We supply replacement air to buildings whose kitchens and workshops extract it through the roof. We need a centrifugal fan cabinet that stands on the roof, takes in outdoor air through a filter and blows it down into the building.

1. Volume: 600 a year.
2. Air: at least 2,000 m³/h against 200 Pa of duct resistance outside the unit.
3. Outlet: straight down into our standard duct, 300 by 370 mm inside. The fitter cuts it to length and seals it to the unit's underside.
4. Intake: the filter is washable, sheltered from rain, and comes out without tools. Air meets it at no more than 1.8 m/s, so that it doesn't carry rain in.
5. Adjustment: the fitter can lower the airflow on site by at least a fifth from the delivered setting. Fitters carry hand tools only, and the setting must stay locked.
6. Size: at most 1,100 mm long, 850 mm wide and 750 mm high, with everything fitted.
7. Mass: at most 80 kg, for the roof hoist.
8. Power: three-phase, 230 V, 60 Hz. The unit carries its own isolating switch and overload protection. Electrical enclosures are IP54 or better.
9. Duty: up to 16 hours a day, outdoors all year. Bearings last five years.
10. Service: drive and bearings can be reached from the sides, with the top and the rain cover left in place.
11. Mounting: it bolts down on a flat roof.

We are a ventilation equipment maker with cutting, bending, pressing, rolling, welding, machining and painting in house. Foundries, plastics moulders, extruders, metal spinners, platers, rubber converters and the usual component distributors are within reach.

# The design

**What the air asks for**

The duct takes 200 Pa. I add 50 Pa for filter, hood, screen and turns inside the cabinet, and a tenth on flow: 2,200 m³/h (0.611 m³/s) at 250 Pa. That is 0.611 × 250 = 153 W of air power. A small forward-curved wheel turns perhaps 42% of its shaft power into that, so it needs about 365 W.

The floor opening must lie inside a 300 by 370 mm duct. I make it 274 by 344 mm, 0.094 m², which leaves 13 mm all round.

**One wheel, two inlets**

The wheel is 266 mm across and 300 mm wide. At 1,181 rpm its rim runs at 16.45 m/s, whose dynamic pressure is 0.6 × 16.45² = 162 Pa. Forward-curved blades can give about one and a half times that, which is the 250 Pa. Backward-curved blades give about once, so the same wheel would need nearly 1,470 rpm.

Air enters from both sides through 206 mm bells. With one inlet, 2,000 m³/h would pass at 16.7 m/s and cost 167 Pa of dynamic pressure. With two it is 8.3 m/s and 42 Pa.

The scroll is 360 mm wide. Its gap round the wheel grows from 15 mm at the tongue to 38, 69 and 90 mm at successive quarters. The bells end 5 mm short of the wheel.

The throat is 288 mm wide inside, so the 266 mm wheel passes in from below. A separate cutoff, bolted in afterwards, then narrows it.

**Changing speed with hand tools**

A wheel on the motor's own shaft is simplest, but a six-pole motor runs at 1,100 rpm, which gives only (1,100/1,181)² = 87% of the pressure. Its 138 mm finned body would also cover 45% of one inlet, and changing speed would take an inverter. A belt solves all three.

The fan sheave carries an A belt on 87 mm. The motor sheave has one flange on an M28 × 1.5 thread. Each turn opens the groove by 1.5 mm and drops the belt's running diameter by 4.9 mm. Measured on the belt's pitch line, 5.5 mm smaller than its back, the fan runs at:
- shut: 1,100 × 92.4/81.5 = 1,247 rpm
- one turn open, as delivered: 1,181 rpm
- five turns open: 916 rpm

A set screw on two flats of the thread locks it at each half turn.

A four-pole motor at about 1,700 rpm would need a 126 mm pitch sheave on the shaft's overhung end for the same fan speed. Six poles keep both sheaves small and almost equal, with at least 177° of belt wrap.

**Where the motor hangs**

Behind the scroll the floor is 176 mm deep. A frame 71 motor standing there leaves 36 mm for sliding and for a spanner. I hang the motor instead on a 2.5 mm channel, whose ears are hinged to the outsides of the scroll. Two M8 bolts with rubber pads push on the scroll and swing the motor out. Blower and drive then form one unit.

At 125 N a strand the sheave sees 250 N. Near the motor's full rating, the drive torque of 3.5 N·m needs 3.5/0.0408 = 86 N of difference between strands, so the slack strand keeps about 82 N.

From shut to five turns, the belt path shortens by 38 mm, or 19 mm of shaft centres. The hinge and the 10 mm slots in the channel's ears together give about 22 mm, which leaves little for stretch. An A34 belt therefore serves to 2.5 turns and an A33 from three.

**Shaft and bearings**

The shaft is C45, ground to 19.96 mm, in two size 204 pillow blocks 414 mm apart. The belt runs 46 mm outside the near one: 250 N × 46 mm = 11.5 N·m, or about 15 MPa. That bearing carries 250 × 460/414 = 278 N, and at most some 310 N with its share of the wheel.

Each block sits on a folded 2 mm stand, bolted to the scroll and to the floor. A half-moon window under the shelf keeps the lower part of the inlet open. The stands bolt metal to metal, so they also set the squeeze of the foam gasket under the scroll, from 4 to 2.6 mm.

**Keeping rain out and the filter large**

A filter in the cabinet's front wall would fit between the posts, but would need a rain cover as well. I put it in the mouth of the hood, leaning out 13.5° at the top, so that drips fall outside the sill. It measures 724 by 595 mm, with about 0.39 m² clear.

It stands behind a lip reaching 13 mm up its lower edge and has 16 mm free above. One lifts it, swings the foot out and lowers it away.

The side doors tuck under the lid and seal on foam in rebates of the posts. The cabinet is under suction, which pulls them tighter. Two bolts hold each door.

**Making 600 a year**

Nearly everything is galvanised sheet, 1.2 mm for panels and 2 mm where it carries the blower, laser-cut and folded. This needs no dedicated tools, but asks for corner reliefs and holes clear of bends. The exceptions:
- Blades: 48 a wheel is 28,800 a year, enough for a progressive die. They are 0.8 mm thick with one curve.
- Scroll sides: the bell and rim are drawn from a laser-cut blank. The wrap is rolled from tangent arcs.
- Wheel: its centre discs are dished in a press. It is tack-welded, then given zinc-rich paint, since the tacks burn off the sheet's zinc.
- Sheaves: sand-cast iron, with groove and bore turned in one chucking so that they run true.
- Gasket: EPDM foam, cut with a steel-rule die.
- Skids: folded mild steel, powder-coated.
- Tension plate, which holds the two tension bolts: 5 mm mild steel, bent, tapped and zinc-plated.
- Shaft and hub: steel bar, the shaft ground and the hub turned.

Motor, pillow blocks, belt, filter, pads, isolator and fasteners are bought.

**Order of assembly**

Weld and balance the wheel. Weld the scroll, pass the wheel in through its mouth and bolt in the cutoff. Add stands, shaft and bearings, centre the wheel and fit the fan sheave. Bolt the skids under the floor and the blower on top. Hang the motor, with its sheave already on, and lay on the belt. Rivet on posts, rear wall and door brackets, and fit and wire the isolator. Stand the screen behind the front posts. Rivet on the lid, then add the hood, whose rivets also hold the screen, and the filter. Fit the doors, and only then run it with the outlet throttled, since they cover belt and wheel.

**Check against the brief**

1. Volume: met; only the blades need a high-volume die.
2. Air: to be tested. The design point is 2,200 m³/h at 250 Pa.
3. Outlet: met, 274 by 344 mm inside the duct.
4. Filter: washable, and out without tools. The 1.8 m/s isn't shown yet: the design resistance gives 0.645/0.39 = 1.7 m/s with the motor sheave shut (2,200 × 1,247/1,181 = 2,320 m³/h), but a freer duct draws more. Airflow must be measured, and the sheave opened wherever it passes 0.39 × 1.8 = 0.70 m³/s. The hood's lean keeps off rain that slants up to 13.5°. Rain carry-over is to be tested.
5. Adjustment: missed as drawn, with at best about 19% against the 20% asked, until a second fan sheave, 97 mm across, is packed with every unit. On the fitted one, the A34 belt reaches only 8% less air. With an A33, 1,181 to 916 rpm would give 22% less, but the motor, which nears 1,200 rpm without load, then gains some 4% and leaves about 19%. The second sheave takes up 16 mm more belt, so the A34 still serves with the motor sheave opened four turns, where the belt bends tighter than advised: 1,100 × 72.8/91.5 = 875 rpm. The motor's gain makes that 910 rpm, or (1,181 − 910)/1,181 = 23% less air, to be measured. The model that follows still lacks this second sheave, and it can't be released without it.
6. Size: met, 988 by 756 by 678 mm over isolator knob, hood and door drip edges.
7. Mass: estimated at 67 kg, or 68 kg with the second fan sheave packed inside; to be weighed.
8. Power: met for supply, switch and enclosures; motor and isolator are IP55. The overload covers 2.2 to 3.2 A, and the motor's rated current, not given yet, must be shown to lie within that.
9. Duty: met for the fan bearings' fatigue life; the motor's own bearings are to be tested. Before release the makers must also confirm the grease life of the fan's bearings, and the motor's bearings for 250 N acting 42 mm from the shaft's shoulder, 12 mm past its end. For the fan's, (12,800/310)³ is about 70,000 million turns, against 2,200 million in five years. Weathering is to be tested: cut edges, shaft and weld nuts have little protection. They need zinc-rich paint, clear of the shaft's seats, which the model doesn't show yet.
10. Service: met, through openings about 450 by 550 mm. Replacing the wheel means unbolting the blower.
11. Mounting: missed for now. The skids bolt down on a flat roof, but I claim no wind rating. A strong side gust may bend the sheet at the rear skid bolts. Steel plates must spread the load there, on the floor and in the skids, sized from the strongest gust on the roofs we sell to and proved by a sideways pull; they add some mass. The model that follows lacks these plates, and it can't be released without them.

Trade-offs to watch:
- Shut, the wheel takes about 365 × (1,247/1,181)³ = 430 W. With some 5% lost in the belt, that is slightly more than the motor's 440 W. A freer duct draws more, so current is measured after every change. A stop, still to be drawn, must block the shut setting: half a turn open, at 1,214 rpm, the motor gives about 417 W.
- At five turns the belt bends round a 68 mm pitch diameter, tighter than the 75 mm usually advised. This stays open: the belt's maker must approve the 73 mm that the second sheave needs at four turns, or that sheave must grow a little, since at 3.5 turns (75 mm) it gives only just 20% less air, with no margin.
- Belt pull narrows the 5 mm bell gap, so the wheel is turned by hand after tensioning.
- I estimate that the blower rocks on its floor somewhere between 585 and 845 rpm, not far below the slowest setting. The first unit is run through its whole range, and if it shakes at any setting, the floor under the stands must be stiffened.
- With the filter out, a hand could reach the wheel. The isolator goes off first. Someone will forget it, so a screen of 0.8 mm galvanised sheet is riveted across the front posts behind the filter. Its slots are 10 mm wide, for which ISO 13857 asks 80 mm to the danger. Round the bell to the wheel it is nearly 120 mm, and to the belt over 150 mm. The screen takes 3 to 9 of the 50 Pa, depending on how much air passes in front of the scroll.

design.py (build123d, millimetres) builds the pieces and their assembly, and ends with product, the parts list, where each made piece names the folder of its shop programs. Part 1 of 2:

FILE: design.py
from math import acos, atan2, degrees, radians, sqrt, tan

from build123d import *


SKIN, PLATE = 1.2, 2  # sheet for panels and for what carries the blower
RELIEF = 2.5  # thicknesses that a flange stops short of a corner
RIVET_HOLE, RIVET_FREE = 4.2, 4.8  # where a rivet swells, and under its head, which takes up the tolerance of the bends
CLEAR = {4: 4.5, 6: 6.6, 8: 9, 10: 11}  # ISO 273
HEXAGON = {4: (7, 2.8, 3.2, 5), 6: (10, 4, 5.2, 7), 8: (13, 5.3, 6.8, 9.2), 10: (16, 6.4, 8.4, 11.4)}  # flats; heights to ISO 4017, 4032, 10511
WASHER = {6: (6.4, 12, 1.6), 8: (8.4, 16, 1.6), 10: (10.5, 20, 2)}  # ISO 7089
SPRING_T = 0.5  # DIN 137 washers, pressed flat
CLINCH, WELD_NUT, PILOT_L = (8.7, 11, 4), (10.5, 14, 5.6), 0.9  # M6, and DIN 929 M8: pilot, body, height
FOAM, FOAM_SET = 4, 2.6  # seals, free and squeezed
KEY = {20: (6, 32, 3.5, 2.8), 14: (5, 22, 3, 2.3)}  # DIN 6885: width, length, depth in shaft and in hub
KEY_PLAY = 0.05  # keyways in hubs are D10
SET_D, SET_L, SET_SHORT = 6, 10, 6  # ISO 4026 set screws, put in with thread locker
EDGE = 1  # chamfer of turned pieces

# Cabinet: origin in the middle of its lower edge. Laps and corner reliefs are caulked; the caulk is left out
LENGTH, WIDTH, HEIGHT = 610, 740, 635
END, SIDE = LENGTH / 2 - SKIN, WIDTH / 2 - SKIN  # outer faces of the posts
FLOOR, RIM, TOP_GAP = 55, 30, 3
POST, POST_LEG, REBATE = 58, 45, 20
JAMB = END - POST
DOOR_H, DOOR_GAP, DOOR_LAP, DOOR_LIP, SEAL_W, DOOR_BOLT_L = 565, 2, 25, 9, 6, 30
DOOR_HALF, DOOR_DEPTH = JAMB - DOOR_GAP, REBATE - FOAM_SET
DOORS_AT = (-180, 630)
SKID_W, SKID_H, SKID_Y, SKID_PITCH = 46, 96, 275, 280
NOTCH_W = 6  # where skids pass the skirt and the sill passes the posts
POST_RIVETS, RIVET_DROP, RIVET_RISE = (260, 290), 13, 17
WALL_RIVETS = (-240, 0, 240)
BRACKET = [(0, -PLATE), (95, -PLATE), (95, 16), (52, 16), (17, 55), (17, 100), (0, 100)]
BRACKET_RIVETS, BRACKET_NUT = [(8, 32), (8, 91)], (26, 32)
BRACKET_FOOT, BRACKET_FOOT_RIVET = 23, (80, 13)
BRACKET_X, BRACKET_Y = JAMB - 2, SIDE - REBATE - SKIN - PLATE / 2

# Hood: places are given behind its leaning mouth and below the slope of its roof
LEAN, KNEE, SLOPE, DRIP = 13.5, 147, 121, 9
SILL, SILL_FLANGE, CHEEK_FLANGE = 615, (28, 112), 45
FLAT_RIVETS, SLOPE_RIVETS = (15, 52, 89, 126), (13, 53, 105)
HOOD_RIVETS, HOOD_RIVET_Y = (100, 330, 560), 334
FILTER_W, FILTER_H, FILTER_T, FILTER_RIM = 724, 595, 25, 12
MESH_PITCH, MESH_SLOT, MESH_WAVE = 18, 11, 4
KEEPER_AT, KEEPER_SHORT, KEEPER_LONG = 25, 14, 26
TRACK_AT, TRACK_SEAT, TRACK_W, TRACK_L = 15, 54, 22, 588
SCREEN_T = PLATE - SKIN  # with post and cheek it makes up the grip of a long rivet
SCREEN_W, SCREEN_TOP, SCREEN_LIP = 688, 608, 10
SCREEN_SLOT, SCREEN_PITCH, SCREEN_SLOTS = (100, 10), (14, 106), (46, 5)  # too narrow for a finger to reach the wheel

# Scroll: origin on the fan's axis, y up, z toward the belt
FAN_X, DROP, SCROLL_W = -99, 177, 360
BACK, THROAT = 224, -66  # walls of the outlet
SCROLL = [(BACK, -DROP), (BACK, 203), (-172, 203), (-172, -84), (THROAT, -133), (THROAT, -DROP)]
SCROLL_R = [210, 180, 157, 12]
SEAM, SEAM_R = 16, 4  # spot-welded flange of the sides
TONGUE, TONGUE_RELIEF = (THROAT - SCROLL_R[-1], -141), 38  # that flange is notched at the tongue's hollow corner, behind the stands
INLET_R, BELL_R, BELL_DEPTH = 103, 24, 25
SPARE_HOLES = {5: [(37, 187), (204, -87)], 10: [(137, 140), (176, 93), (204, -139)],
               7: [(-47, 167), (47, 167), (-47, 139), (47, 139), (0, 181), (0, 145), (181, 0), (145, 0), (136, 50)]}
CUTOFF = [(-15, -167), (-15, -149), (THROAT + SKIN, -138), (THROAT + SKIN, -175)]
CUTOFF_W, CUTOFF_R, CUTOFF_BOLT_Y, CUTOFF_PITCH = 324, 2.5, -162, 130
BAND_H, BAND_L, BAND_RIVET = 15, 45, (189, -169.5)
GASKET_LIP, GASKET_HEEL, OUTLET_R = 8, 0.5, 5  # the gasket's reach past the scroll's walls, and toward the stands
STAND_W, STAND_FOOT, WINDOW_R, WINDOW_TOP = 318, 48, 130, -64
SHELF, SHELF_W, SHELF_TAPER, SHELF_LIP = 59, 292, 12, 13
STAND_BOLTS, FOOT_BOLTS, FOOT_Z = [(-47, -139), (47, -139)], (-145, -124, 124, 145), 210
BLOCK_H, BLOCK_BOLTS, BLOCK_BASE, BLOCK_Z = 33.3, 95, 14, 207  # UCP204
RING_D, RING_SCREW, RING_ANGLES = 29.6, 14, (30, 150)  # its inner ring

# Wheel and shaft
BLADES, HEEL_R, BLADE_T, BLADE_R, BLADE = 48, 106, 0.8, 15, [(0, 0), (17.5, 0), (23.5, -13)]  # forward-curved, section
WHEEL_D, WHEEL_W, RING_T, SLOT_PLAY, DISC_PLAY = 266, 300, 1, 0.4, 0.2
DISC_R, NOTCH, DISH, DISH_R, DISH_BEND = 112, 1.2, 14, (42, 68), 6
HUB_D, HUB_L, COLLAR_D, HUB_SCREW = 45, 64, 49, 25
BORE, SHAFT_D, SHAFT_ENDS, SHAFT_EDGE = 20, 19.96, (-230, 320), 0.4
CENTRE_D, CENTRE_PILOT, CENTRE_DEPTH = 7, 3, 8  # centre holes, countersunk at 90 degrees on the drill press
SHAFT_OUTLINE = [(SHAFT_D / 2 - SHAFT_EDGE + e, z - s * e) for s, z in zip((-1, 1), SHAFT_ENDS) for e in (SHAFT_EDGE, 0)[::s]]

# Drive: sheaves have their origin in the belt's plane
BELT_Z, BELT_W, BELT_H, FLANK = 253, 13, 8, tan(radians(17))  # ISO 4183 groove for an A belt
FAN_SHEAVE_D, FAN_SHEAVE_W, GROOVE, FAN_HUB_D, FAN_HUB_END, FAN_SCREW = 87, 20, 12, 50, 30, 20
SHEAVE_D, SHEAVE_W, RIDE_D = 97, 24, 93  # motor sheave, and the belt's back on it
BARREL_D, BARREL_PITCH, BARREL_END, BARREL_FLATS, FLATS_FROM = 28, 1.5, 28, 25, 9  # M28 x 1.5
NECK_D, NECK_END = 25.5, 2.5  # thread relief
OPEN_TURNS = 1  # the flange as set, from shut, where the belt is level with its rim
GAP = OPEN_TURNS * BARREL_PITCH
BOSS_D, BOSS_END, BOSS_SCREW, RECESS_R, RECESS = 48, 23, 17, (27, 36), 2.5
MOTOR_HUB_D, MOTOR_HUB_END, MOTOR_SCREW = 38, 40, -27
CONE_R, CONE_Z = RIDE_D / 2 - (BELT_W - GAP) / 2 / FLANK, BELT_W / 2 + (SHEAVE_D - RIDE_D) / 2 * FLANK
KEYSEATS, MOTOR_KEYSEAT = (16, BELT_Z + 12), BELT_Z + MOTOR_SCREW

# Motor mount: origin on the pivot, x from the feet to the terminal box
PIVOT, TILT = (156, 122), 36
RAIL_T, RAIL_W, EAR, RAIL_HOLES, RAIL_WINDOW, RAIL_WINDOW_AT = 2.5, 42, 43, 10, (8, 12), 14.5
RAIL_LIP, EAR_SLOT = 16, 10  # flanges that stiffen the rail, and the slots by which it moves outward
MOTOR_H, FEET_A, FEET_B, FEET_C, FOOT_T, MOTOR_BORE, MOTOR_SHAFT_L = 71, 112, 90, 45, 8, 14, 30  # IEC 71 B3
SHOULDER_Z, BOX_BACK = 211, -112
MOTOR_GLAND, MOTOR_EARTH = (81, 0, BOX_BACK), (78, -44, BOX_BACK)
FEET_Z = (SHOULDER_Z - FEET_C, SHOULDER_Z - FEET_C - FEET_B)
STRAP_T, STRAP_W, STRAP_END, STRAP_KNEE, STRAP_BEND, JACK_AT = 5, 26, 12, 34, 24, 20
JACK_L, JACK_PITCH = 70, 1.25  # M8 tension bolts
PAD_D, PAD_H, PAD_EDGE, PAD_THREAD = 25, 15, 5, 8  # screwed on with thread locker

# Wiring, outside the rear wall
SWITCH, SWITCH_AT, SWITCH_SCREWS, SWITCH_FLOOR, EARTH_AT = (150, 80, 90), (150, 335), (-60, 60), 4, (170, 170)
GLAND_D, EARTH_GLAND_D, CABLE_D, WIRE_D, TERMINAL_T, TAPPED, TIE_AT = 16, 12, 9, 3, 0.8, 14, 14
UP_WALL, SLACK, PAST_COWL = (6, 15, -9), (-50, 10, 75), 100  # where the earth wire and the cable pass, from the ties
GLAND = {GLAND_D: (19, 21.2, 25, CABLE_D), EARTH_GLAND_D: (15, 16.8, 22, WIRE_D)}  # flats, cap, length, bore

UP = (Align.CENTER, Align.CENTER, Align.MIN)
DOWN = (Align.CENTER, Align.CENTER, Align.MAX)
BOTH = (-1, 1)
OVER, ALONG_X, ALONG_Y = Rot(180, 0, 0), Rot(0, 90, 0), Rot(-90, 0, 0)
ENDS = [Location(), Rot(0, 180, 0)]

OUTLET = [(x, s * (SCROLL_W / 2 - GASKET_LIP)) for s in BOTH for x in (BACK - GASKET_LIP, THROAT + GASKET_LIP)[::s]]
GASKET = [(x, s * (SCROLL_W / 2 + GASKET_HEEL)) for s in BOTH for x in (BACK + GASKET_LIP, THROAT - GASKET_LIP)[::s]]

NOSE = Pos(-LENGTH / 2 - KNEE, 0, HEIGHT) * Rot(90, 0, 0) * Rot(0, 0, LEAN) * Pos(-SLOPE, 0)
FAN = Pos(FAN_X, 0, FLOOR + FOAM_SET + DROP) * Rot(90, 0, 0)
CRADLE = Pos(*PIVOT) * Rot(0, 0, TILT)
MOTOR = CRADLE * Pos(EAR + MOTOR_H, RAIL_HOLES - FEET_A / 2)
STRAP = CRADLE * Pos(EAR, RAIL_HOLES - FEET_A)
TAIL = Pos(0, -STRAP_KNEE) * Rot(0, 0, -STRAP_BEND) * Pos(0, -JACK_AT)
JACKS = [TAIL * Pos(Z=z) * ALONG_X for z in FEET_Z]
RAIL_BOLTS = [Pos(EAR, RAIL_HOLES, z) * ALONG_X for z in FEET_Z]
SUPPLY_GLAND, EARTH_GLAND = (Pos(SWITCH[0] / 2, s * SWITCH[1] / 4, SWITCH[2] / 3) * ALONG_X for s in BOTH)
DOOR_BOLTS = [Pos(s * (BRACKET_X - BRACKET_NUT[0]), BRACKET_NUT[1]) for s in BOTH]
BLADE_PLACES = [Rot(0, 0, 360 * k / BLADES) * Pos(HEEL_R, -BLADE_T / 2) for k in range(BLADES)]
BRACKETS = [Location(Plane((a * BRACKET_X, s * BRACKET_Y, FLOOR), (-a, 0, 0), (0, a, 0))) for s in BOTH for a in BOTH]


def hood(behind, below):
    """(x, z) of a place in the hood."""
    place = (NOSE * Pos(behind, -below)).position
    return place.X, place.Z


def across_hood(behind, below):
    return Plane(NOSE * Pos(behind, -below) * ALONG_X)


def on_sides(y, points):
    return [Pos(x, s * y, z) * Rot(-90 * s, 0, 0) for s in BOTH for x, z in points]


def on_end(x, facing, points):
    return [Pos(x, y, z) * Rot(0, 90 * facing, 0) for y, z in points]


def on_brackets(y, points):
    return on_sides(y, [(a * (BRACKET_X - u), FLOOR + v) for a in BOTH for u, v in points])


# Where the heads of the fasteners bear
RIVET_Z = HEIGHT - RIVET_DROP
LID_RIVETS = on_sides(WIDTH / 2, [(a * x, RIVET_Z) for a in BOTH for x in POST_RIVETS]) + on_end(LENGTH / 2, 1, [(y, RIVET_Z) for y in WALL_RIVETS])
ROOF_RIVETS = on_sides(WIDTH / 2, [(-LENGTH / 2 - x, RIVET_Z) for x in FLAT_RIVETS] + [hood(u, RIVET_DROP) for u in SLOPE_RIVETS])
SEAM_RIVETS = on_end(-END, 1, [(y, RIVET_Z) for y in WALL_RIVETS])
BASE_RIVETS = on_sides(SIDE, [(a * x, RIVET_RISE) for a in BOTH for x in POST_RIVETS]) + on_end(END, 1, [(y, RIVET_RISE) for y in WALL_RIVETS])
JAMB_RIVETS = on_brackets(SIDE - REBATE, BRACKET_RIVETS)
BAND_RIVETS = [Pos(*BAND_RIVET) * end * Pos(Z=SCROLL_W / 2 + PLATE) for end in ENDS]
FLOOR_RIVETS = [Pos(a * (BRACKET_X - BRACKET_FOOT_RIVET[0]), s * (BRACKET_Y - BRACKET_FOOT_RIVET[1]), FLOOR + PLATE) for s in BOTH for a in BOTH]
CHEEK_RIVETS = on_end(-LENGTH / 2, -1, [(s * HOOD_RIVET_Y, z) for s in BOTH for z in HOOD_RIVETS])
SILL_RIVETS = on_end(-END, -1, [(y, RIVET_RISE) for y in WALL_RIVETS])
CUTOFF_BOLTS = on_end(THROAT, -1, [(CUTOFF_BOLT_Y, k * CUTOFF_PITCH) for k in (-1, 0, 1)])
SWITCH_SEAT, EARTH = on_end(END, 1, [SWITCH_AT, EARTH_AT])
BOX_SCREWS = [Pos(x, 0, SWITCH_FLOOR) for x in SWITCH_SCREWS]
SKID_BOLTS = [Pos(k * SKID_PITCH, s * SKID_Y, FLOOR) for s in BOTH for k in (-1, 0, 1)]
FLOOR_BOLTS = [Pos(FAN_X + x, s * FOOT_Z, FLOOR + PLATE) for s in BOTH for x in FOOT_BOLTS]


def folded(t, points, radii=None):
    """Section of bent sheet: one face runs through points, the metal lies to their left. Inside radii are t unless given."""
    face = [Vector(p) for p in points]
    left = [(b - a).normalized().rotate(Axis.Z, 90) for a, b in zip(face, face[1:])]
    back = [p + (u + v) * (t / (1 + u.dot(v))) for p, u, v in zip(face, left[:1] + left, left + left[-1:])]
    with BuildSketch() as section:
        Polygon(*face, *back[::-1], align=None)
        for p, q, u, v, r in zip(face[1:], back[1:], left, left[1:], radii or [t] * len(face)):
            outside, inside = (p, q) if u.cross(v).Z > 0 else (q, p)
            fillet(section.vertices().sort_by_distance(outside)[0], r + t)
            fillet(section.vertices().sort_by_distance(inside)[0], r)
    return section.sketch


def rounded(points, r):
    with BuildSketch() as outline:
        Polygon(*points, align=None)
        fillet(outline.vertices(), r)
    return outline.sketch


def channel(t, half, top, depth):
    """Section of a sheet with both edges turned down."""
    return folded(t, [(half, top - depth), (half, top), (-half, top), (-half, top - depth)])


def pierce(places, d):
    """Holes through the sheet at these places of the piece being built."""
    with Locations(*places):
        Cylinder(d / 2, 16, mode=Mode.SUBTRACT)


def turned(profile, mode=Mode.ADD):
    """Revolves (r, z) points about the axis of the piece being built."""
    with BuildSketch(Plane.XZ) as section:
        Polygon(*profile, align=None)
    revolve(section.sketch.faces(), Axis.Z, mode=mode)


def hexagon(flats, height, mode=Mode.ADD):
    with BuildSketch() as outline:
        RegularPolygon(flats / 2, 6, major_radius=False)
    extrude(outline.sketch, height, mode=mode)


def set_screw_hole(z, angle=0):
    with Locations(Rot(0, 0, angle) * Pos(Z=z) * ALONG_X):
        Cylinder(SET_D / 2, FAN_HUB_D / 2, align=UP, mode=Mode.SUBTRACT)


def keyed_bore(bore, screw_z):
    """A reamed bore, its keyway, and a tapped hole over the key."""
    width, _, _, depth = KEY[bore]
    Hole(bore / 2)
    Box(bore / 2 + depth, width + KEY_PLAY, 2 * HUB_L, align=(Align.MIN, Align.CENTER, Align.CENTER), mode=Mode.SUBTRACT)
    set_screw_hole(screw_z)


def key_at(bore, z):
    return Pos(bore / 2 - KEY[bore][2], 0, z) * ALONG_X


# ---- Cabinet
def make_skid():
    with BuildPart() as skid:
        with BuildSketch(Plane.YZ):
            add(folded(PLATE, [(SKID_W / 2, 0), (-SKID_W / 2, 0), (-SKID_W / 2, -SKID_H), (SKID_W / 2, -SKID_H)]))
        extrude(amount=LENGTH / 2, both=True)
        with GridLocations(LENGTH, 0, 2, 1):
            Box(2 * NOTCH_W, SKID_W, FLOOR, align=DOWN, mode=Mode.SUBTRACT)
        with GridLocations(SKID_PITCH, 0, 3, 1):
            Hole(CLEAR[8] / 2)
    return skid.part


def pan(t, x, y, top, depth):
    """A tray upside down, 2x by 2y, with relieved corners."""
    with BuildPart() as tray:
        for plane, across, along in ((Plane.XZ, x, y), (Plane.YZ, y, x)):
            with BuildSketch(plane):
                add(channel(t, across, top, depth))
            extrude(amount=along - RELIEF * t, both=True)
    return tray.part


def make_base():
    with BuildPart() as base:
        add(pan(PLATE, END - SKIN, SIDE - SKIN, FLOOR, FLOOR))
        with BuildSketch(Plane(origin=(FAN_X, 0, FLOOR))):
            add(rounded(OUTLET, OUTLET_R))
        extrude(amount=-PLATE, mode=Mode.SUBTRACT)
        pierce(SKID_BOLTS + FLOOR_BOLTS, CLEAR[8])
        pierce(BASE_RIVETS + SILL_RIVETS + FLOOR_RIVETS, RIVET_HOLE)
    return base.part


def make_lid():
    with BuildPart() as lid:
        add(pan(SKIN, LENGTH / 2, WIDTH / 2, HEIGHT, RIM))
        pierce(LID_RIVETS + SEAM_RIVETS, RIVET_FREE)
    return lid.part


def corner(a, s):
    """Plan of a post, from the lip of the door's rebate to the cabinet's corner."""
    return [(a * x, s * y) for x, y in ((JAMB - REBATE, SIDE - REBATE), (JAMB, SIDE - REBATE), (JAMB, SIDE), (END, SIDE))]


def upright(plan):
    with BuildPart() as wall:
        with BuildSketch():
            add(folded(SKIN, plan))
        extrude(amount=HEIGHT - TOP_GAP)
        Box(2 * (JAMB + RELIEF * SKIN), WIDTH, FLOOR + 0.5, align=UP, mode=Mode.SUBTRACT)  # the rebate ends above the floor
        pierce(LID_RIVETS, RIVET_HOLE)
        pierce(BASE_RIVETS + JAMB_RIVETS + CHEEK_RIVETS, RIVET_FREE)
    return wall.part


def make_near_post():
    return upright([(-END, POST_LEG - SIDE), *corner(-1, -1)[::-1]])


def make_far_post():
    return mirror(make_near_post(), Plane.XZ)


def make_rear_wall():
    """Folded in one with its two posts."""
    with BuildPart() as wall:
        add(upright(corner(1, -1) + corner(1, 1)[::-1]))
        pierce([SWITCH_SEAT], GLAND_D + 0.5)
        pierce([SWITCH_SEAT * at for at in BOX_SCREWS], CLEAR[4])
        pierce([EARTH], CLEAR[6])
    return wall.part


def make_right_bracket():
    with BuildPart() as bracket:
        with BuildSketch(Plane.YZ):
            add(folded(PLATE, [(0, BRACKET_FOOT), (0, -PLATE / 2), (HEIGHT, -PLATE / 2)]))
        extrude(amount=JAMB)
        with BuildSketch():
            add(rounded(BRACKET, 1.5))
        extrude(amount=BRACKET_FOOT, both=True, mode=Mode.INTERSECT)
        pierce(BRACKET_RIVETS, RIVET_HOLE)
        pierce([Plane.XZ.location * Pos(*BRACKET_FOOT_RIVET)], RIVET_FREE)
        pierce([BRACKET_NUT], CLINCH[0])
    return bracket.part


def make_left_bracket():
    return mirror(make_right_bracket(), Plane.XY)


def make_door():
    """Origin in its face, level with the floor. The sides seal on foam; top and foot are plain laps, and the drip edge serves as a pull."""
    edge = [(DOOR_HALF - DOOR_LIP, -DOOR_DEPTH), (DOOR_HALF, -DOOR_DEPTH), (DOOR_HALF, 0)]
    with BuildPart() as door:
        with BuildSketch(Plane.XZ.offset(-DOOR_H)):
            add(folded(SKIN, edge + [(-x, z) for x, z in edge[::-1]]))
        extrude(amount=DOOR_H - DOOR_GAP)
        with BuildSketch(Plane.YZ):
            add(folded(SKIN, [(DOOR_GAP, 0), (-DOOR_LAP, 0), (-DOOR_LAP - DRIP, DRIP)]))
        extrude(amount=DOOR_HALF - RELIEF * SKIN, both=True)
        pierce(DOOR_BOLTS, CLINCH[0])
    return door.part


def make_door_seal():
    with BuildPart() as seal:
        Box(SEAL_W, DOOR_H - DOOR_GAP, FOAM, align=(Align.CENTER, Align.MIN, Align.MAX))
    return seal.part

# ---- Hood
def make_near_cheek():
    with BuildPart() as cheek:
        with BuildSketch():
            add(folded(SKIN, [(hood(0, 0)[0], -SIDE), (-END, -SIDE), (-END, CHEEK_FLANGE - SIDE)]))
        extrude(amount=HEIGHT)
        with BuildSketch(Plane.XZ):
            back, top, step = -END - RELIEF * SKIN, HEIGHT - TOP_GAP, HEIGHT - RIM - 1
            Polygon(hood(SKIN, TOP_GAP), hood(SKIN, HEIGHT), (-END, -RIM), (-END, step), (back, step), (back, top), (-LENGTH / 2 - KNEE, top), align=None)
        extrude(amount=WIDTH / 2, mode=Mode.INTERSECT)
        pierce(ROOF_RIVETS, RIVET_HOLE)
        pierce(CHEEK_RIVETS, RIVET_FREE)
    return cheek.part


def make_far_cheek():
    return mirror(make_near_cheek(), Plane.XZ)


def make_hood_roof():
    gap, half = RELIEF * SKIN, WIDTH / 2
    with BuildPart() as roof:
        with BuildSketch(Plane.XZ):
            add(folded(SKIN, [(-LENGTH / 2, HEIGHT - RIM), (-LENGTH / 2, HEIGHT), hood(SLOPE, 0), hood(0, 0), hood(0, DRIP)]))
        extrude(amount=half - gap, both=True)
        with BuildSketch(Plane.YZ.offset(-LENGTH / 2 - gap)):
            add(channel(SKIN, half, HEIGHT, RIM))
        extrude(amount=gap + 1 - KNEE)
        with BuildSketch(across_hood(gap, 0)):
            add(channel(SKIN, half, 0, RIM))
        extrude(amount=SLOPE - gap - 1)
        with BuildSketch(Plane.XZ):  # the sloping flanges are mitred at the knee
            with Locations((-LENGTH / 2 - KNEE, HEIGHT - gap)):
                Rectangle(2, RIM, align=(Align.CENTER, Align.MAX))
        extrude(amount=half, both=True, mode=Mode.SUBTRACT)
        pierce(ROOF_RIVETS, RIVET_FREE)
        pierce(SEAM_RIVETS, RIVET_HOLE)
    return roof.part

def make_sill():
    start, end = SILL_FLANGE
    x, z = hood(0, SILL)
    with BuildPart() as sill:
        with BuildSketch(Plane.XZ):
            add(folded(SKIN, [(SKIN - END, 5), (SKIN - END, z + (SKIN - END - x) * tan(radians(LEAN))), (x, z), hood(0, SILL + DRIP)]))
        extrude(amount=SIDE - SKIN - RELIEF * SKIN, both=True)
        with Locations(*[(-END, s * SIDE) for s in BOTH]):
            Box(2 * NOTCH_W, 2 * POST_LEG + 2, FLOOR, align=UP, mode=Mode.SUBTRACT)
        with BuildSketch(across_hood(start, SILL)):
            add(channel(SKIN, SIDE - SKIN, 0, KEEPER_SHORT))
        extrude(amount=end - start)
        pierce(SILL_RIVETS, RIVET_FREE)
    return sill.part


def angle(long, short, length):
    with BuildPart() as strip:
        with BuildSketch():
            add(folded(SKIN, [(0, short), (0, 0), (long, 0)]))
        extrude(amount=length / 2, both=True)
    return strip.part


def make_filter_track():
    return angle(TRACK_SEAT - TRACK_AT, TRACK_W, TRACK_L)


def make_filter_keeper():
    """The short leg stands on the sill and the long one hangs from the roof, so that the filter lifts out."""
    return angle(KEEPER_LONG, KEEPER_SHORT, FILTER_W)


def make_filter_frame():
    with BuildPart() as frame:
        with BuildSketch():
            Rectangle(FILTER_W, FILTER_H)
            offset(amount=-FILTER_RIM, mode=Mode.SUBTRACT)
        extrude(amount=FILTER_T)
    return frame.part


def make_filter_mesh():
    width, height = FILTER_W - 2 * FILTER_RIM, FILTER_H - 2 * FILTER_RIM
    waves = height // MESH_PITCH
    edge = [(MESH_SLOT / 2 + MESH_WAVE * (k % 2 - 0.5), k * MESH_PITCH / 2) for k in range(-waves, waves + 1)]
    slot = Wire.make_polygon(edge + [(x - MESH_SLOT, y) for x, y in edge[::-1]])
    face = Face(Wire.make_rect(width, height), [at * slot for at in GridLocations(MESH_PITCH, 0, width // MESH_PITCH, 1)])
    with BuildPart() as mesh:
        extrude(Pos(Z=1) * face, FILTER_T - 2, (0, 0, 1), clean=False)
    return mesh.part


def make_screen():
    """Stands on the floor behind the front posts and keeps hands off wheel and belt while the filter is out."""
    face = SKIN - END
    with BuildPart() as screen:
        with BuildSketch(Plane.XZ):
            add(folded(SCREEN_T, [(face + SCREEN_LIP, SCREEN_TOP), (face, SCREEN_TOP), (face, FLOOR), (face + SCREEN_LIP, FLOOR)]))
        extrude(amount=SCREEN_W / 2, both=True)
        with BuildSketch(Plane((face, 0, (FLOOR + SCREEN_TOP) / 2), (0, 1, 0), (1, 0, 0))):
            with GridLocations(*SCREEN_PITCH, *SCREEN_SLOTS):
                SlotOverall(*SCREEN_SLOT, rotation=90)
        extrude(amount=SCREEN_T, mode=Mode.SUBTRACT)
        pierce(CHEEK_RIVETS, RIVET_HOLE)
    return screen.part


# ---- Scroll
def make_scroll_wrap():
    with BuildPart() as wrap:
        with BuildSketch():
            add(folded(SKIN, SCROLL, SCROLL_R))
        extrude(amount=SCROLL_W / 2 - PLATE, both=True)
        pierce(CUTOFF_BOLTS, CLEAR[6])
    return wrap.part


def side_form(inset, depth):
    """What lies behind a scroll side's outer face (inset 0) or its inner face."""
    with BuildPart() as form:
        with BuildSketch(Plane.XY.offset(-inset)) as outline:
            Polygon((BACK, -DROP - SEAM), *SCROLL[1:-1], (THROAT, -DROP - SEAM), align=None)
            for point, r in zip(SCROLL[1:], SCROLL_R):
                fillet(outline.vertices().sort_by_distance(point)[0], r if point[0] == THROAT else r + SKIN)
            offset(amount=-SKIN - inset)
        extrude(amount=inset - depth)
        fillet(form.edges().group_by(Axis.Z)[-1], SEAM_R + SKIN - inset)
        Hole(INLET_R + inset)
        fillet(form.faces().sort_by(Axis.Z)[-1].inner_wires()[0].edges(), BELL_R - inset)
    return form.part


def side_holes():
    return [(d, at) for d, spots in (*SPARE_HOLES.items(), (WELD_NUT[0], [*STAND_BOLTS, PIVOT]), (RIVET_HOLE, [BAND_RIVET])) for at in spots]


def make_near_scroll_side():
    with BuildPart() as side:
        add(side_form(0, BELL_DEPTH))
        add(side_form(SKIN, BELL_DEPTH), mode=Mode.SUBTRACT)
        with BuildSketch(Plane.XY.offset(-SEAM)):
            Rectangle(3 * BACK, 3 * BACK)
            Circle(INLET_R + BELL_R, mode=Mode.SUBTRACT)
        extrude(amount=-BELL_DEPTH, mode=Mode.SUBTRACT)
        split(bisect_by=Plane.ZX.offset(-DROP))
        with Locations(TONGUE):
            Hole(TONGUE_RELIEF / 2)
        for d, at in side_holes():
            pierce([at], d)
    return side.part


def make_far_scroll_side():
    return mirror(make_near_scroll_side(), Plane.XY)


def make_cutoff():
    with BuildPart() as cutoff:
        with BuildSketch():
            add(folded(SKIN, CUTOFF, [CUTOFF_R] * 2))
        extrude(amount=CUTOFF_W / 2, both=True)
        pierce(CUTOFF_BOLTS, CLINCH[0])
    return cutoff.part


def make_outlet_band():
    """Stiffens the wrap's free end."""
    x, z = BACK + PLATE, SCROLL_W / 2 + PLATE
    with BuildPart() as band:
        with BuildSketch(Plane.XZ.offset(DROP)):
            add(folded(PLATE, [(x - BAND_L, -z), (x, -z), (x, z), (x - BAND_L, z)]))
        extrude(amount=-BAND_H)
        pierce(BAND_RIVETS, RIVET_FREE)
    return band.part


def make_bearing_stand():
    wall, gap = SCROLL_W / 2, RELIEF * PLATE
    edge, foot, top = wall + SHELF - PLATE, PLATE - DROP - FOAM_SET, -BLOCK_H - PLATE
    with BuildPart() as stand:
        with BuildSketch(Plane.YZ):
            add(folded(PLATE, [(-BLOCK_H - SHELF_LIP, edge), (top, edge), (top, wall + PLATE), (foot, wall + PLATE), (foot, wall + STAND_FOOT)]))
        extrude(amount=STAND_W / 2)
        with BuildSketch():
            Polygon((0, foot - PLATE), (STAND_W / 2, foot - PLATE), (STAND_W / 2, WINDOW_TOP), (SHELF_W / 2, -BLOCK_H - gap), (SHELF_W / 2, 0), (0, 0), align=None)
        extrude(amount=wall + SHELF, mode=Mode.INTERSECT)
        with BuildSketch(Plane.XZ):
            x = SHELF_W / 2
            Polygon((x, wall + gap), (STAND_W, wall + SHELF), (x - SHELF_TAPER, wall + SHELF), (x - SHELF_TAPER, wall + SHELF - gap), align=None)
        extrude(amount=-WINDOW_TOP, mode=Mode.SUBTRACT)
        mirror(about=Plane.YZ)
        with BuildSketch(Plane.XY.offset(wall)) as window:
            Circle(WINDOW_R)
            with Locations((0, WINDOW_TOP)):
                Rectangle(STAND_W, WINDOW_R, align=(Align.CENTER, Align.MAX), mode=Mode.INTERSECT)
            fillet(window.vertices(), PLATE)
        extrude(amount=PLATE, mode=Mode.SUBTRACT)
        pierce([(*at, wall) for at in STAND_BOLTS] + [Pos(x, foot, FOOT_Z) * ALONG_Y for x in FOOT_BOLTS], CLEAR[8])
        pierce([Pos(s * BLOCK_BOLTS / 2, top, BLOCK_Z) * ALONG_Y for s in BOTH], CLEAR[10])
    return stand.part


def make_gasket():
    """Seals the scroll's mouth to the floor. The stands, bolted metal to metal, set its squeeze."""
    with BuildPart() as gasket:
        with BuildSketch():
            add(rounded(GASKET, OUTLET_R))
            add(rounded(OUTLET, OUTLET_R), mode=Mode.SUBTRACT)
        extrude(amount=FOAM)
    return gasket.part


# ---- Wheel
def make_blade():
    with BuildPart() as blade:
        with BuildSketch():
            add(folded(BLADE_T, BLADE, [BLADE_R]))
        extrude(amount=WHEEL_W / 2, both=True)
    return blade.part


def make_end_ring():
    slot = offset(folded(BLADE_T, BLADE, [BLADE_R]), SLOT_PLAY / 2, kind=Kind.INTERSECTION)
    with BuildPart() as ring:
        with BuildSketch():
            Circle(WHEEL_D / 2)
            Circle(INLET_R, mode=Mode.SUBTRACT)
            with Locations(*BLADE_PLACES):
                add(slot, mode=Mode.SUBTRACT)
        extrude(amount=RING_T / 2, both=True)
    return ring.part


def dish(r):
    """Section of a centre disc out to radius r."""
    return folded(SKIN, [(0, DISH), (DISH_R[0], DISH), (DISH_R[1], 0), (r, 0)], [DISH_BEND] * 2)


def make_centre_disc():
    with BuildPart() as disc:
        with BuildSketch(Plane.XZ):
            add(dish(DISC_R))
        revolve()
        Hole((HUB_D + DISC_PLAY) / 2)
        with PolarLocations(DISC_R, BLADES):
            Box(2 * (DISC_R - HEEL_R) + SLOT_PLAY, NOTCH, DISH, mode=Mode.SUBTRACT)
    return disc.part


def make_hub():
    with BuildPart() as hub:
        Cylinder(HUB_D / 2, HUB_L)
        chamfer(hub.edges().filter_by(GeomType.CIRCLE), EDGE)
        Cylinder(COLLAR_D / 2, 2 * DISH)
        keyed_bore(BORE, HUB_SCREW)
    return hub.part


def make_key(bore):
    """DIN 6885 A, lying along x."""
    width, length, *_ = KEY[bore]
    with BuildPart() as key:
        with BuildSketch():
            SlotOverall(length, width)
        extrude(amount=width)
    return key.part


def make_shaft():
    far, near = SHAFT_ENDS
    mouth, pilot = CENTRE_D / 2, CENTRE_PILOT / 2
    centre = [(mouth, 0), (pilot, mouth - pilot), (pilot, CENTRE_DEPTH - 0.6 * pilot), (0, CENTRE_DEPTH)]
    with BuildPart() as shaft:
        turned([*[(r, far + z) for r, z in centre[::-1]], *SHAFT_OUTLINE, *[(r, near - z) for r, z in centre]])
        with Locations(*[key_at(BORE, z) for z in KEYSEATS]):
            add(make_key(BORE), mode=Mode.SUBTRACT)
    return shaft.part


def make_pillow_block():
    with BuildPart() as block:
        with BuildSketch(Plane.XZ.offset(BLOCK_H)):
            RectangleRounded(127, 38, 8)
            with GridLocations(BLOCK_BOLTS, 0, 2, 1):
                SlotOverall(19, 13, mode=Mode.SUBTRACT)
        extrude(amount=-BLOCK_BASE)
        with BuildSketch():
            Circle(32)
            Trapezoid(70, BLOCK_H, 84, align=(Align.CENTER, Align.MAX))
        extrude(amount=10.5, both=True)
        Cylinder(3, 42, rotation=(-90, 0, 0), align=UP)  # grease nipple
        Hole(RING_D / 2 + 0.05)
    return block.part


def make_bearing_ring():
    with BuildPart() as ring:
        turned([(BORE / 2, -12.7), (RING_D / 2, -12.7), (RING_D / 2, 18.3), (BORE / 2, 18.3)])
        for a in RING_ANGLES:
            set_screw_hole(RING_SCREW, a)
    return ring.part


# ---- Drive
def make_fan_sheave():
    r, side, hub, root = FAN_SHEAVE_D / 2, FAN_SHEAVE_W / 2, FAN_HUB_D / 2, BELT_W / 2 - GROOVE * FLANK
    with BuildPart() as sheave:
        turned([(0, -side), (r - EDGE, -side), (r, EDGE - side), (r, side - EDGE), (r - EDGE, side), (hub, side),
                (hub, FAN_HUB_END - EDGE), (hub - EDGE, FAN_HUB_END), (0, FAN_HUB_END)])
        turned([(r, -BELT_W / 2), (r, BELT_W / 2), (r - GROOVE, root), (r - GROOVE, -root)], Mode.SUBTRACT)
        keyed_bore(BORE, FAN_SCREW)
    return sheave.part


def sheave_half(hub_d, end):
    """(r, z) of one half of the motor sheave, from the gap between the halves to the end of its hub."""
    r, side, hub = SHEAVE_D / 2, SHEAVE_W / 2, hub_d / 2
    return [(0, GAP / 2), (CONE_R, GAP / 2), (r, CONE_Z), (r, side - EDGE), (r - EDGE, side), (hub, side), (hub, end - EDGE), (hub - EDGE, end), (0, end)]


def make_motor_sheave():
    r = BARREL_D / 2
    with BuildPart() as sheave:
        turned([(x, -z) for x, z in sheave_half(MOTOR_HUB_D, MOTOR_HUB_END)[::-1]])
        turned([(0, -GAP / 2), (NECK_D / 2, -GAP / 2), (NECK_D / 2, NECK_END), (r, NECK_END), (r, BARREL_END - EDGE), (r - EDGE, BARREL_END), (0, BARREL_END)])
        with Locations(*[(0, s * (BARREL_FLATS + BARREL_D) / 2, FLATS_FROM) for s in BOTH]):
            Box(BARREL_D, BARREL_D, BARREL_END, align=UP, mode=Mode.SUBTRACT)
        keyed_bore(MOTOR_BORE, MOTOR_SCREW)
    return sheave.part


def recess():
    """(r, z) of the hollow that is cast in the flange's face."""
    inner, outer = RECESS_R
    return [(inner, SHEAVE_W / 2), (inner + RECESS, SHEAVE_W / 2 - RECESS), (outer - RECESS, SHEAVE_W / 2 - RECESS), (outer, SHEAVE_W / 2)]


def make_sheave_flange():
    with BuildPart() as flange:
        turned(sheave_half(BOSS_D, BOSS_END))
        turned(recess(), Mode.SUBTRACT)
        Hole(BARREL_D / 2)
        set_screw_hole(BOSS_SCREW, -90)
    return flange.part


def make_belt():
    """Lies along x, from the fan's axis to the motor's."""
    r, big, far = FAN_SHEAVE_D / 2, RIDE_D / 2, Vector(MOTOR.position.length, 0)
    up, down = (Vector(1, 0).rotate(Axis.Z, s * degrees(acos((r - big) / far.X))) for s in (1, -1))
    with BuildPart() as belt:
        with BuildLine() as back:
            ThreePointArc(up * r, (-r, 0), down * r)
            Line(down * r, far + down * big)
            ThreePointArc(far + down * big, far + (big, 0), far + up * big)
            Line(far + up * big, up * r)
        with BuildSketch(Plane(up * r, (0, 0, 1), up.rotate(Axis.Z, -90))):
            inner = BELT_W / 2 - BELT_H * FLANK
            Polygon((-BELT_W / 2, 0), (BELT_W / 2, 0), (inner, BELT_H), (-inner, BELT_H), align=None)
        sweep(path=back.wire())
    return belt.part


def make_motor_rail(drilled=True):
    half, inside, gap = SCROLL_W / 2, EAR - RAIL_T, RELIEF * RAIL_T
    with BuildPart() as rail:
        with BuildSketch(Plane.XZ):
            add(folded(RAIL_T, [(-RAIL_W, half), (inside, half), (inside, -half), (-RAIL_W, -half)]))
        extrude(amount=RAIL_W / 2, both=True)
        with BuildSketch():
            SlotCenterPoint((EAR, 0), (0, 0), RAIL_W)
            with Locations((-EAR_SLOT / 2, 0)):
                SlotCenterToCenter(EAR_SLOT, CLEAR[8], mode=Mode.SUBTRACT)
        extrude(amount=SCROLL_W, both=True, mode=Mode.INTERSECT)
        with Locations(*[(EAR, s * RAIL_W / 2) for s in BOTH]):  # room for the flanges and their reliefs
            Box(EAR, 2 * gap, SCROLL_W - 4 * RAIL_T, mode=Mode.SUBTRACT)
        with BuildSketch():
            add(channel(RAIL_T, RAIL_W / 2, EAR, RAIL_LIP), rotation=-90)
        extrude(amount=half - 3 * RAIL_T, both=True)
        with Locations(*[(EAR - RAIL_WINDOW_AT, 0, s * half) for s in BOTH]):
            Box(*RAIL_WINDOW, 2 * RAIL_T, mode=Mode.SUBTRACT)
        if drilled:
            pierce(RAIL_BOLTS, CLEAR[6])
    return rail.part


def make_tension_plate(tapped=True):
    """Two straps, and a bridge under the motor's foot that keeps them from swivelling."""
    with BuildPart() as plate:
        with BuildSketch(*[Plane.XY.offset(z) for z in FEET_Z]):
            add(folded(STRAP_T, [(TAIL * Pos(0, -STRAP_END)).position, (0, -STRAP_KNEE), (0, STRAP_END)]))
        extrude(amount=STRAP_W / 2, both=True)
        with Locations((-STRAP_T / 2, 0, FEET_Z[1])):
            Box(STRAP_T, 2 * STRAP_END, FEET_B, align=UP)
        pierce([Pos(Z=z) * ALONG_X for z in FEET_Z], CLEAR[6])
        if tapped:
            pierce(JACKS, 8)  # M8
    return plate.part


def make_pad():
    with BuildPart() as pad:
        Cylinder(PAD_D / 2, PAD_H, align=UP)
        fillet(pad.edges().sort_by(Axis.Z)[0], PAD_EDGE)
        with Locations((0, 0, PAD_H)):
            Hole(4, PAD_THREAD + 1)
    return pad.part


def pad_reach():
    """From the strap to the face of its pad, which bears on the scroll's largest arc."""
    r = SCROLL_R[0] + SKIN
    centre = ((STRAP * TAIL).inverse() * Pos(BACK - r, SCROLL[1][1] - r)).position
    return PAD_EDGE - centre.X - sqrt((r + PAD_EDGE) ** 2 - (abs(centre.Y) - PAD_D / 2 + PAD_EDGE) ** 2)

def make_motor():
    """Origin at the shaft's shoulder, feet toward -x."""
    with BuildPart() as motor:
        turned([(0, -218), (70, -218), (70, -152), (57, -152), (57, -26), (68, -26), (68, -14), (58, -14), (58, -2), (22, -2), (20, 0), (0, 0)])
        rims = motor.edges().filter_by(GeomType.CIRCLE).group_by(Axis.Z)
        fillet([rims[0][0], rims[-2].sort_by(SortBy.RADIUS)[-1]], 10)
        with BuildSketch(Plane.XY.offset(-30)):  # fins
            with PolarLocations(62, 36):
                Rectangle(14, 2.5)
        extrude(amount=-118)
        with BuildSketch(Plane.XY.offset(-12)):  # lugs of the end shield
            with PolarLocations(66, 4, 45):
                Circle(7)
        extrude(amount=-16)
        with Locations(*[(-MOTOR_H, s * FEET_A / 2, z - SHOULDER_Z) for s in BOTH for z in FEET_Z]):
            Box(45, 22, 26, align=(Align.MIN, Align.CENTER, Align.CENTER), mode=Mode.SUBTRACT)
        with BuildSketch(Plane.XY.offset(11 - FEET_C)):  # feet
            Polygon((-MOTOR_H, 40), (-36, 38), (-34, 45), (FOOT_T - MOTOR_H, 46), (FOOT_T - MOTOR_H, 67), (-MOTOR_H, 67), align=None)
            mirror(about=Plane.XZ)
        extrude(amount=-FEET_B - 22)
        pierce([Pos(FOOT_T / 2 - MOTOR_H, s * FEET_A / 2, z - SHOULDER_Z) * ALONG_X for s in BOTH for z in FEET_Z], 7)
        with BuildSketch(Plane.XY.offset(-15)):  # terminal box
            with BuildLine():
                Polyline((90, 60), (30, 60), (30, -60), (90, -60))
                ThreePointArc((90, -60), (104, 0), (90, 60))
            make_face()
        extrude(amount=-50)
        with BuildSketch(Plane.XY.offset(-65)):
            with Locations((66, 0)):
                RectangleRounded(56, 108, 6)
        extrude(amount=BOX_BACK + 65)
        with Locations((5, 66, -100)):  # rating plate
            Box(62, 10, 40)
        with Locations(Pos(MOTOR_GLAND) * OVER):
            Hole(GLAND_D / 2, TAPPED)
        with Locations(Pos(MOTOR_EARTH) * OVER):
            Hole(3, TAPPED)
        Hole(MOTOR_BORE / 2 + 0.05, 30)
    return motor.part


def make_motor_shaft():
    with BuildPart() as shaft:
        with Locations((0, 0, -30)):
            Cylinder(MOTOR_BORE / 2, MOTOR_SHAFT_L + 30, align=UP)
        chamfer(shaft.edges().sort_by(Axis.Z)[-1], EDGE)
        with Locations(key_at(MOTOR_BORE, MOTOR_KEYSEAT - SHOULDER_Z)):
            add(make_key(MOTOR_BORE), mode=Mode.SUBTRACT)
    return shaft.part


# ---- Wiring
def make_isolator():
    with BuildPart() as box:
        Box(*SWITCH, align=UP)
        fillet(box.edges().filter_by(Axis.Z), 6)
        with Locations(OVER, SUPPLY_GLAND):
            Hole(GLAND_D / 2, TAPPED)
        with Locations(EARTH_GLAND):
            Hole(EARTH_GLAND_D / 2, TAPPED)
        with Locations(*[(x, 0, SWITCH[2]) for x in SWITCH_SCREWS]):
            CounterBoreHole(CLEAR[4] / 2, 5, SWITCH[2] - SWITCH_FLOOR)
        pierce([(0, 0, SWITCH[2])], 8.1)
    return box.part


def make_isolator_knob():
    with BuildPart() as knob:
        turned([(0, -8), (4, -8), (4, 0.5), (24, 0.5), (24, 6), (0, 6)])
        with BuildSketch(Plane.XY.offset(6)):
            SlotOverall(46, 12, rotation=90)
        extrude(amount=18)
    return knob.part


def make_gland(d):
    flats, cap, length, bore = GLAND[d]
    with BuildPart() as gland:
        turned([(0, -8), (d / 2, -8), (d / 2, 6), (cap / 2, 6), (cap / 2, length - 5), (d / 2, length), (0, length)])
        hexagon(flats, 3.5)
        Hole(bore / 2)
    return gland.part

def make_cable_tie():
    """Holds the earth wire to the cap of a gland, so that the terminal takes no pull."""
    cap = GLAND[GLAND_D][1]
    with BuildPart() as tie:
        with BuildSketch():
            with Locations((WIRE_D / 2, 0)):
                SlotOverall(cap + WIRE_D + 2, cap + 2)
            offset(amount=-1, mode=Mode.SUBTRACT)
        extrude(amount=1.8, both=True)
    return tie.part


def make_ring_terminal():
    with BuildPart() as terminal:
        with BuildSketch():
            Circle(6)
            Rectangle(20, 5, align=(Align.MAX, Align.CENTER))
            Circle(3.2, mode=Mode.SUBTRACT)
        extrude(amount=TERMINAL_T)
    return terminal.part


# ---- Fasteners
def make_bolt(d, length):
    with BuildPart() as bolt:
        hexagon(*HEXAGON[d][:2])
        Cylinder(d / 2, length, align=DOWN)
    return bolt.part


def make_nut(d, nylon=True):
    flats, _, height, overall = HEXAGON[d]
    with BuildPart() as nut:
        hexagon(flats, height)
        if nylon:
            with Locations((0, 0, height)):
                Cone(0.47 * flats, 0.4 * flats, overall - height, align=UP)
        Hole(d / 2)
    return nut.part


def make_weld_nut():
    with BuildPart() as nut:
        hexagon(*WELD_NUT[1:])
        Cylinder(WELD_NUT[0] / 2, PILOT_L, align=DOWN)
        Hole(4)
    return nut.part


def make_washer(d, sprung=False):
    bore, outside, t = WASHER[d]
    with BuildPart() as washer:
        Cylinder(outside / 2, SPRING_T if sprung else t, align=UP)
        Hole(bore / 2)
    return washer.part


def make_clinch_bush(bore=6, height=CLINCH[2]):
    with BuildPart() as bush:
        Cylinder(CLINCH[1] / 2, height, align=UP)
        Cylinder(CLINCH[0] / 2, PILOT_L, align=DOWN)
        Hole(bore / 2)
    return bush.part


def make_set_screw(length):
    with BuildPart() as screw:
        Cylinder(SET_D / 2, length, align=DOWN)
        chamfer(screw.edges().sort_by(Axis.Z)[0], 0.6)
        hexagon(3, -3, Mode.SUBTRACT)
    return screw.part


def make_box_screw():
    """ISO 7045 M4 x 12."""
    with BuildPart() as screw:
        turned([(0, -12), (2, -12), (2, 0), (4, 0), (4, 1.4), (2.5, 3.1), (0, 3.1)])
    return screw.part


def make_rivet(grip):
    """ISO 15979 blind rivet, as set."""
    with BuildPart() as rivet:
        turned([(0, -grip - 3.5), (2, -grip - 3.5), (2.8, -grip - 1.5), (2.8, -grip), (2, -grip), (2, 0), (4, 0), (3.2, 0.9), (1.1, 1.3), (1.1, -1), (0, -1)])
    return rivet.part


if __name__ == "__main__":
    cabinet = Pos(Z=SKID_H + PLATE - FLOOR)
    fan, nose = cabinet * FAN, cabinet * NOSE
    cradle, motor, switch, earth = fan * CRADLE, fan * MOTOR, cabinet * SWITCH_SEAT, cabinet * EARTH
    wall = SCROLL_W / 2
    filter_at = nose * Pos(KEEPER_AT + 2 * SKIN, SKIN - SILL + FILTER_H / 2) * ALONG_X
    blocks = [fan * end * Pos(Z=BLOCK_Z) for end in ENDS]
    block_bolts = [block * Pos(s * BLOCK_BOLTS / 2, BLOCK_BASE - BLOCK_H) * ALONG_Y for block in blocks for s in BOTH]
    side_nuts = [fan * Pos(*at) * end * Pos(Z=wall - SKIN) * OVER for end in ENDS for at in (*STAND_BOLTS, PIVOT)]
    washers = [cabinet * at for at in SKID_BOLTS + FLOOR_BOLTS]
    nuts = [Pos(at.position.X, at.position.Y, z) * OVER for places, z in ((SKID_BOLTS, SKID_H - PLATE), (FLOOR_BOLTS, SKID_H)) for at in places]
    washers += [fan * end * Pos(*at, wall + PLATE) for end in ENDS for at in STAND_BOLTS] + [cradle * end * Pos(Z=wall + RAIL_T) for end in ENDS]
    springs = [at * Pos(Z=WASHER[8][2]) for at in washers[len(nuts):]]
    bolts = [at * Pos(Z=WASHER[8][2]) for at in washers[:len(nuts)]] + [at * Pos(Z=SPRING_T) for at in springs]
    feet = [(motor * Pos(-MOTOR_H, s * FEET_A / 2, z) * ALONG_X, t) for s, t in ((1, RAIL_T), (-1, STRAP_T)) for z in FEET_Z]
    jacks = [fan * STRAP * at for at in JACKS]
    pads = [jack * Pos(Z=-pad_reach()) for jack in jacks]
    set_screws = [at * key_at(bore, z) * Pos(Z=KEY[bore][0] + SET_L) for at, bore, z in
                  ((fan, BORE, HUB_SCREW), (fan, BORE, BELT_Z + FAN_SCREW), (motor, MOTOR_BORE, BELT_Z + MOTOR_SCREW))]
    set_screws.append(motor * Rot(0, 0, -90) * Pos(BARREL_FLATS / 2 + SET_L, 0, BELT_Z + BOSS_SCREW) * ALONG_X)
    ring_screws = [block * Rot(0, 0, a) * Pos(SHAFT_D / 2 + SET_SHORT, 0, RING_SCREW) * ALONG_X for block in blocks for a in RING_ANGLES]
    short_rivets = [cabinet * at for at in LID_RIVETS + ROOF_RIVETS + SEAM_RIVETS]
    long_rivets = [fan * at for at in BAND_RIVETS] + [cabinet * at for at in BASE_RIVETS + JAMB_RIVETS + SILL_RIVETS + CHEEK_RIVETS]
    door_nuts = [cabinet * at * OVER for at in on_brackets(SIDE - REBATE - SKIN - PLATE, [BRACKET_NUT])]
    terminals = [earth, earth * Pos(Z=-SKIN) * OVER, motor * Pos(Z=SHOULDER_Z) * Pos(MOTOR_EARTH) * OVER * Rot(0, 0, 90)]
    glands = [motor * Pos(Z=SHOULDER_Z) * Pos(MOTOR_GLAND) * OVER, switch * Pos(Z=-SKIN) * OVER, switch * SUPPLY_GLAND]
    ties = [glands[0] * Pos(Z=TIE_AT) * Rot(0, 0, 90) * OVER, glands[1] * Pos(Z=TIE_AT) * Rot(0, 0, -90)]
    lying = DOOR_DEPTH + FOAM
    doors = [Pos(*DOORS_AT, lying) * Rot(0, 0, -90) * at for at in (Location(), Pos(0, DOOR_H + DOOR_GAP, lying) * Rot(0, 0, 180))]
    door_holes = [door * at for door in doors for at in DOOR_BOLTS]

    skid, track, keeper = make_skid(), make_filter_track(), make_filter_keeper()
    blade, ring, disc, stand = make_blade(), make_end_ring(), make_centre_disc(), make_bearing_stand()
    bolt, nut, washer = make_bolt(8, 16), make_nut(8), make_washer(8)
    short_rivet, long_rivet = make_rivet(2 * SKIN), make_rivet(SKIN + PLATE)

    assembly = Compound(children=[
        cabinet * make_base(),  # Base-1
        *[Rot(0, 0, a) * Pos(0, SKID_Y, SKID_H) * skid for a in (180, 0)],  # Skid
        cabinet * make_near_post(),  # Near post-1
        cabinet * make_far_post(),  # Far post-1
        cabinet * make_rear_wall(),  # Rear wall-1
        cabinet * make_lid(),  # Lid-1
        *[cabinet * at * make_left_bracket() for at in BRACKETS[::3]],  # Left bracket
        *[cabinet * at * make_right_bracket() for at in BRACKETS[1:3]],  # Right bracket
        *[at * make_door() for at in doors],  # Door
        *[at * Pos(s * (DOOR_HALF - DOOR_LIP + SEAL_W / 2), DOOR_GAP, -DOOR_DEPTH) * make_door_seal() for at in doors for s in BOTH],  # Door seal
        cabinet * make_near_cheek(),  # Near cheek-1
        cabinet * make_far_cheek(),  # Far cheek-1
        cabinet * make_hood_roof(),  # Hood roof-1
        cabinet * make_sill(),  # Sill-1
        *[nose * Pos(TRACK_SEAT, TRACK_L / 2 + TOP_GAP - SILL, s * (SIDE - SKIN)) * Rot(90 * s, 0, 180) * track for s in (1, -1)],  # Filter track
        nose * Pos(KEEPER_AT, -SILL) * keeper,  # Filter keeper-1
        nose * Pos(KEEPER_AT, -SKIN) * Rot(0, 0, -90) * keeper,  # Filter keeper-2
        filter_at * make_filter_frame(),  # Filter frame-1
        filter_at * make_filter_mesh(),  # Filter mesh-1
        cabinet * make_screen(),  # Screen-1
        cabinet * Pos(FAN_X, 0, FLOOR) * make_gasket(),  # Gasket-1
        fan * make_scroll_wrap(),  # Scroll wrap-1
        fan * Pos(Z=wall) * make_near_scroll_side(),  # Near scroll side-1
        fan * Pos(Z=-wall) * make_far_scroll_side(),  # Far scroll side-1
        fan * make_cutoff(),  # Cutoff-1
        fan * make_outlet_band(),  # Outlet band-1
        *[fan * end * stand for end in ENDS],  # Bearing stand
        *[at * make_pillow_block() for at in blocks],  # Pillow block
        *[at * make_bearing_ring() for at in blocks],  # Bearing ring
        fan * make_shaft(),  # Shaft-1
        fan * make_hub(),  # Hub-1
        *[fan * end * disc for end in ENDS],  # Centre disc
        *[fan * at * blade for at in BLADE_PLACES],  # Blade
        *[fan * Pos(Z=s * (WHEEL_W - RING_T) / 2) * ring for s in (1, -1)],  # End ring
        *[fan * key_at(BORE, z) * make_key(BORE) for z in KEYSEATS],  # Key
        fan * Pos(Z=BELT_Z) * make_fan_sheave(),  # Fan sheave-1
        fan * Pos(Z=BELT_Z) * Rot(0, 0, degrees(atan2(MOTOR.position.Y, MOTOR.position.X))) * make_belt(),  # Belt-1
        cradle * make_motor_rail(),  # Motor rail-1
        fan * STRAP * make_tension_plate(),  # Tension plate-1
        *[at * make_pad() for at in pads],  # Pad
        *[at * Pos(Z=PAD_H - PAD_THREAD + JACK_L) * make_bolt(8, JACK_L) for at in pads],  # Tension bolt
        *[at * Pos(Z=-STRAP_T) * OVER * make_nut(8, nylon=False) for at in jacks],  # Lock nut
        motor * Pos(Z=SHOULDER_Z) * make_motor(),  # Motor-1
        motor * Pos(Z=SHOULDER_Z) * make_motor_shaft(),  # Motor shaft-1
        motor * key_at(MOTOR_BORE, MOTOR_KEYSEAT) * make_key(MOTOR_BORE),  # Motor key-1
        motor * Pos(Z=BELT_Z) * make_motor_sheave(),  # Motor sheave-1
        motor * Pos(Z=BELT_Z) * make_sheave_flange(),  # Sheave flange-1
        switch * make_isolator(),  # Isolator-1
        switch * Pos(Z=SWITCH[2]) * make_isolator_knob(),  # Isolator knob-1
        *[switch * at * make_box_screw() for at in BOX_SCREWS],  # Box screw
        *[switch * Pos(x, 0, -SKIN) * OVER * make_nut(4) for x in SWITCH_SCREWS],  # Box nut
        *[at * make_gland(GLAND_D) for at in glands],  # Gland
        switch * EARTH_GLAND * make_gland(EARTH_GLAND_D),  # Small gland-1
        *[at * make_cable_tie() for at in ties],  # Cable tie
        *[at * make_ring_terminal() for at in terminals],  # Earth terminal
        *[at * Pos(Z=TERMINAL_T + t) * make_bolt(6, 12) for at, t in zip(terminals[1:], (0, SPRING_T))],  # Earth bolt
        earth * Pos(Z=TERMINAL_T) * make_nut(6),  # Earth nut-1
        *[at * washer for at in washers],  # Washer
        *[at * make_washer(8, sprung=True) for at in springs],  # Spring washer
        *[at * bolt for at in bolts],  # Bolt
        *[at * nut for at in nuts],  # Nut
        *[at * make_weld_nut() for at in side_nuts],  # Scroll nut
        *[at * make_clinch_bush() for at in door_nuts],  # Door nut
        *[at * Pos(Z=-SKIN) * OVER * make_clinch_bush(CLEAR[6], REBATE) for at in door_holes],  # Door spacer
